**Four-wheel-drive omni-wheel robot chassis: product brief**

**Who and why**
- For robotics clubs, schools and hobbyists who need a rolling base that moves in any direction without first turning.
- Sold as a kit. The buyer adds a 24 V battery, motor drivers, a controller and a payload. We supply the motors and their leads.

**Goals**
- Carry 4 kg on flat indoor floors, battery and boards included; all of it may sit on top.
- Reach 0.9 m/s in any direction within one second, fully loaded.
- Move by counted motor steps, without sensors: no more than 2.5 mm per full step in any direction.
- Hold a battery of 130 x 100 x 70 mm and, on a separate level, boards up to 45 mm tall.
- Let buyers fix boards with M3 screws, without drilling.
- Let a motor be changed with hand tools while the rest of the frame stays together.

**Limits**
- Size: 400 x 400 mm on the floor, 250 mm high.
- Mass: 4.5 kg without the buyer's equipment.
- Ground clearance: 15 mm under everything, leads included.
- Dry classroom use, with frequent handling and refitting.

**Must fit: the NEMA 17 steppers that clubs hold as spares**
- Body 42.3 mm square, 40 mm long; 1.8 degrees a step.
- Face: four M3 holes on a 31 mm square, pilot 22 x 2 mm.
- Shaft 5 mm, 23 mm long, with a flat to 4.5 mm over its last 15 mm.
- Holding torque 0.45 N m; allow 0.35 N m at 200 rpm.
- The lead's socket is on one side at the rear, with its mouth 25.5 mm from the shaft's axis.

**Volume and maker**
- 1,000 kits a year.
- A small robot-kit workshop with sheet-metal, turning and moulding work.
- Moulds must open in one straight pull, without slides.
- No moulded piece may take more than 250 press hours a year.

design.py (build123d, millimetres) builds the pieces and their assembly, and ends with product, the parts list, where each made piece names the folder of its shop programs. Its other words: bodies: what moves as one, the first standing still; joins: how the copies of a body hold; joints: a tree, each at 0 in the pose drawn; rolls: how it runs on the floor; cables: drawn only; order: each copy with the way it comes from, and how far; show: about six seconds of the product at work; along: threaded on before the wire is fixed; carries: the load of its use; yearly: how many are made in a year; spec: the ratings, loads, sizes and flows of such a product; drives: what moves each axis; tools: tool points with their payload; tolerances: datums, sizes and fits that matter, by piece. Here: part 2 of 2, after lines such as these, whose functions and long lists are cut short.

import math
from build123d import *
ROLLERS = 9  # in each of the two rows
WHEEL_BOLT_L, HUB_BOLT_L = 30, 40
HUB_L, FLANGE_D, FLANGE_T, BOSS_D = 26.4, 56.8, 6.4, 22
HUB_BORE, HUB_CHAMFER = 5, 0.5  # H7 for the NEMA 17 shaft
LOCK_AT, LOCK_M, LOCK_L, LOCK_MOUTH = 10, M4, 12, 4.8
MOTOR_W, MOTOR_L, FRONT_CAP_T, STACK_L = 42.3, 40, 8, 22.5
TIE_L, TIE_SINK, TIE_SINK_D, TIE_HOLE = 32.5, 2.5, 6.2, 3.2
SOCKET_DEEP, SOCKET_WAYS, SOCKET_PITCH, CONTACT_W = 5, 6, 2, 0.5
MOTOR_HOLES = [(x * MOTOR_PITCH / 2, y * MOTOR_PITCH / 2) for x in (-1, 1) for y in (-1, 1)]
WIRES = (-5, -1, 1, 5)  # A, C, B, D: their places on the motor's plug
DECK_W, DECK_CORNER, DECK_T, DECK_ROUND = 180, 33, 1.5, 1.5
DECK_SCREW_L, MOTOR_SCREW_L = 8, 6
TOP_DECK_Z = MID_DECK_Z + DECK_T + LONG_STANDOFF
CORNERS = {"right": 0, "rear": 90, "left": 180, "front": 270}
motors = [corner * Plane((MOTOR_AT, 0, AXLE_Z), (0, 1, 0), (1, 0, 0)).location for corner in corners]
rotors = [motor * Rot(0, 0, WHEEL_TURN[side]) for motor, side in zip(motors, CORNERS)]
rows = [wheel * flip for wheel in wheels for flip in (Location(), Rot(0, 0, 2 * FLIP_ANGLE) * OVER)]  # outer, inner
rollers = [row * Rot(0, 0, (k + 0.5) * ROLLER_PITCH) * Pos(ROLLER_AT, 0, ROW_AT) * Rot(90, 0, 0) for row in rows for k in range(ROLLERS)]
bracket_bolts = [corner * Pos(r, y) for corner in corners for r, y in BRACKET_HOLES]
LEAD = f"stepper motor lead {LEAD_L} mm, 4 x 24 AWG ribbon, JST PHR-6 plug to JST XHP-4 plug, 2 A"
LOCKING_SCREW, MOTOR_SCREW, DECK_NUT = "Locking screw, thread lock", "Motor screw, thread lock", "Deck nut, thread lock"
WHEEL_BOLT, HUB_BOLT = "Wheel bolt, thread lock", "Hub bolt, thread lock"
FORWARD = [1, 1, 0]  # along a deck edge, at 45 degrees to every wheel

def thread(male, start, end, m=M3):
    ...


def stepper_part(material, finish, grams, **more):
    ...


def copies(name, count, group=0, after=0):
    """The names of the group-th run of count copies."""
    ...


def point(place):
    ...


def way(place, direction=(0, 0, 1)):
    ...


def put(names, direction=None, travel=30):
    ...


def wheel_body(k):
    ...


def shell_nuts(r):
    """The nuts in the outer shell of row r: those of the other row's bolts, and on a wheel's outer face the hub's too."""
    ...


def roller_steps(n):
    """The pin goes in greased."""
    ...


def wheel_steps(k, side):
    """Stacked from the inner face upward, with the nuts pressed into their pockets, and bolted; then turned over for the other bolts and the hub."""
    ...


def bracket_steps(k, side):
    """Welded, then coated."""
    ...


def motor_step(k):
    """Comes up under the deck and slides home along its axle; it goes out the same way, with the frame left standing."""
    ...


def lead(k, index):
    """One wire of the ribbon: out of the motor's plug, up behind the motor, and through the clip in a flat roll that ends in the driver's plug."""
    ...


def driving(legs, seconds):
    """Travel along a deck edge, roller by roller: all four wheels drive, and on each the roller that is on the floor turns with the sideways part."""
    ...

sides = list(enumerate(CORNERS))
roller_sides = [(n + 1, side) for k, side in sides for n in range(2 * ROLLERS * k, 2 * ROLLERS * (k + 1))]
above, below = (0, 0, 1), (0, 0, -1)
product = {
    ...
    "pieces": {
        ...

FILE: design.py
        "Deck screw": {"bought": f"ISO4762 M3x{DECK_SCREW_L}", "finish": "stainless steel"},
        DECK_NUT: {"bought": "ISO4032 M3", "finish": "stainless steel"},
        MOTOR_SCREW: {"bought": f"ISO7045 M3x{MOTOR_SCREW_L}", "finish": "stainless steel"},
        LOCKING_SCREW: {"bought": f"ISO4762 M{LOCK_M}x{LOCK_L}", "finish": "stainless steel"},
        WHEEL_BOLT: {"bought": f"ISO4762 M4x{WHEEL_BOLT_L}", "finish": "stainless steel"},
        HUB_BOLT: {"bought": f"ISO4762 M4x{HUB_BOLT_L}", "finish": "stainless steel"},
        "Wheel nut": {"bought": "ISO4032 M4", "finish": "stainless steel"},
        "Motor front cap": stepper_part("die-cast aluminium", "aluminium", 19, threads=[thread(False, (x, y, 0), (x, y, -FRONT_CAP_T)) for x, y in MOTOR_HOLES]),
        "Motor rear cap": stepper_part("die-cast aluminium", "aluminium", 20),
        "Motor stator": stepper_part("laminated steel", "black paint", 112),
        "Motor coil former": stepper_part("nylon", "white plastic", 2),
        "Motor coil": stepper_part("enamelled copper wire", "copper", 2.8),
        "Motor terminal board": stepper_part("glass epoxy", "green plastic", 0.3),
        "Motor socket": stepper_part("nylon", "white plastic", 0.4),
        "Motor socket contacts": stepper_part("tinned brass", "zinc steel", 0.1),
        "Motor phase links": stepper_part("enamelled copper wire", "copper", 0.2),
        "Motor insulating sheet": stepper_part("polyester", "white plastic", 0.2),
        "Motor label": stepper_part("polyester", "white plastic", 0.05),
        "Motor tie screw": stepper_part("steel", "zinc steel", 1.9, threads=[thread(True, (0, 0, 0), (0, 0, -TIE_L))]),
        "Motor bearing outer ring": stepper_part("bearing steel", "ground steel", 3.6),
        "Motor bearing inner ring": stepper_part("bearing steel", "ground steel", 1.3),
        "Motor wave washer": stepper_part("spring steel", "blackened steel", 0.1, flexible=True),
        "Motor shaft": stepper_part("stainless steel 303", "ground steel", 9),
        "Motor rotor core": stepper_part("laminated steel", "steel", 35),
        "Motor rotor magnet": stepper_part("neodymium", "nickel", 5.5),
        "Motor rotor spacer": stepper_part("nylon", "white plastic", 0.1),
        "Lead plug": {"bought": LEAD, "material": "nylon", "finish": "white plastic", "grams": 0.5},
        "Driver plug": {"bought": LEAD, "material": "nylon", "finish": "white plastic", "grams": 0.5},
        "Lead clip": {"bought": "self-adhesive cable clip for a 5 mm bundle, nylon", "material": "nylon", "finish": "black plastic", "grams": 0.5},
    },
    "bodies": {
        "frame": ["Base deck-1"],
        **{f"{side} wheel": wheel_body(k) for k, side in sides},
        **{f"roller {n}": [f"Roller-{n}", f"Roller bush-{n}"] for n, side in roller_sides},
    },
    "joins": [
        *[[gusset_copy, f"Motor bracket-{k + 1}", "weld"] for k, side in sides for gusset_copy in copies("Gusset", 2, k)],  # TIG, from the outside along both legs
        *[[f"Roller-{n}", f"Roller bush-{n}", "overmould"] for n, side in roller_sides],  # the rubber bonds to the brass as it cures
        *[[nut_copy, f"Outer wheel shell-{r + 1}", "press"] for r in range(len(rows)) for nut_copy in shell_nuts(r)],  # on the crush ribs
        # The plugs slide in, are held by their contact springs and a friction detent, and pull out by hand
        *[[f"Lead plug-{k + 1}", f"Motor socket-{k + 1}", "press"] for k, side in sides],
        *[[f"Lead clip-{k + 1}", "Base deck-1", "glue"] for k, side in sides],  # by its adhesive base; it bears only the lead's weight
    ],
    "joints": [
        *[{"name": f"{side} wheel", "type": "hinge", "on": "frame", "moves": f"{side} wheel", "at": point(motors[k]), "axis": way(motors[k])} for k, side in sides],
        *[{"name": f"roller {n}", "type": "hinge", "on": f"{side} wheel", "moves": f"roller {n}", "at": point(rollers[n - 1]), "axis": way(rollers[n - 1])} for n, side in roller_sides],
    ],
    # Direct drive, 1 : 1, with no brake or encoder: 0.45 N m holding, 0.35 N m running, 200 rpm. The motor's two bearings carry the wheel.
    "drives": [{"joint": f"{side} wheel", "by": [f"Motor stator-{k + 1}", f"Motor shaft-{k + 1}"], "rated": 0.35, "peak": 0.45, "speed": 1200} for k, side in sides],
    "tools": [{"on": "Deck-2", "at": [0, 0, TOP_DECK_Z + DECK_T], "payload_kg": 4}],
    "rolls": {"along": FORWARD, "wheels": [[f"{side} wheel", *copies("Roller", 2 * ROLLERS, k)] for k, side in sides]},
    # The kit is sold without battery, drivers or controller. Each lead is slipped out of its clip and reaches 165 mm past the centre hole to its driver
    # Supply, the buyer's: one rail of 24 V, 3 A, from a battery through a 5 A fuse and a stop switch that cuts all four drivers.
    # Each motor: its own chopper driver, set to 1.7 A a phase -> Driver plug (XH, 3 A; ways 1 and 2 phase A, 3 and 4 phase B) -> four wires of 24 AWG
    # -> Lead plug (PH, 2 A; ways 1 and 3 phase A, 4 and 6 phase B) -> Motor socket -> terminal board -> four coils a phase.
    # There is no brake, encoder, sensor or fan, and no cable crosses a joint, since the motors' cases stand still.
    "cables": [lead(k, index) for k, side in sides for index in range(len(WIRES))],
    "order": [
        *[roller_steps(n) for n, side in roller_sides],
        *[wheel_steps(k, side) for k, side in sides],
        *[bracket_steps(k, side) for k, side in sides],
        put(["Base deck-1"]),
        put(copies("Lead clip", 4), below),
        put([f"@{side} bracket" for side in CORNERS], below),
        put(copies("Deck screw", len(bracket_bolts)), above),
        put(copies(DECK_NUT, len(bracket_bolts)), below, 60),
        *[motor_step(k) for k, side in sides],
        *[put(copies(MOTOR_SCREW, 4, k), way(motors[k])) for k, side in sides],
        # Each wheel is pushed on until its hub stops on the shaft's end.
        *[put([f"@{side} wheel"], way(motors[k])) for k, side in sides],
        *[put(copies(LOCKING_SCREW, 1, k), way(rotors[k], (1, 0, 0))) for k, side in sides],
        # The columns' studs and top screws take low-strength thread lock, so that a deck still comes off with hand tools.
        put(copies("Long standoff", 4), above), put(copies(DECK_NUT, 4, 0, len(bracket_bolts)), below),
        put(copies("Short standoff", 4), above), put(["Deck-1"], above),
        put(copies("Long standoff", 4, 1), above), put(["Deck-2"], above),
        put(copies("Deck screw", 4, 0, len(bracket_bolts)), above),
        # The leads go on last, and come off with nothing else undone.
        *[put(copies("Lead plug", 1, k) + copies("Driver plug", 1, k), below, 2 * SOCKET_DEEP) for k, side in sides],
    ],
    "show": driving((8, -16, 8), 0.2),
    "carries": [{"on": ["Deck-2"], "newtons": 40}],
    "tolerances": {"Hub": {"general": "ISO 2768-mK", "datums": [[FLANGE_D / 3, 0, HUB_L], [0, HUB_BORE / 2, LOCK_AT]],
                           "features": [{"at": [0, HUB_BORE / 2, LOCK_AT], "size": "H7", "ra": 0.8}]}},
    "spec": {"size": [340, 340, 220], "grams": 3500, "volts": 24, "mates": [["Motor bracket-1", "NEMA 17"]]},
}
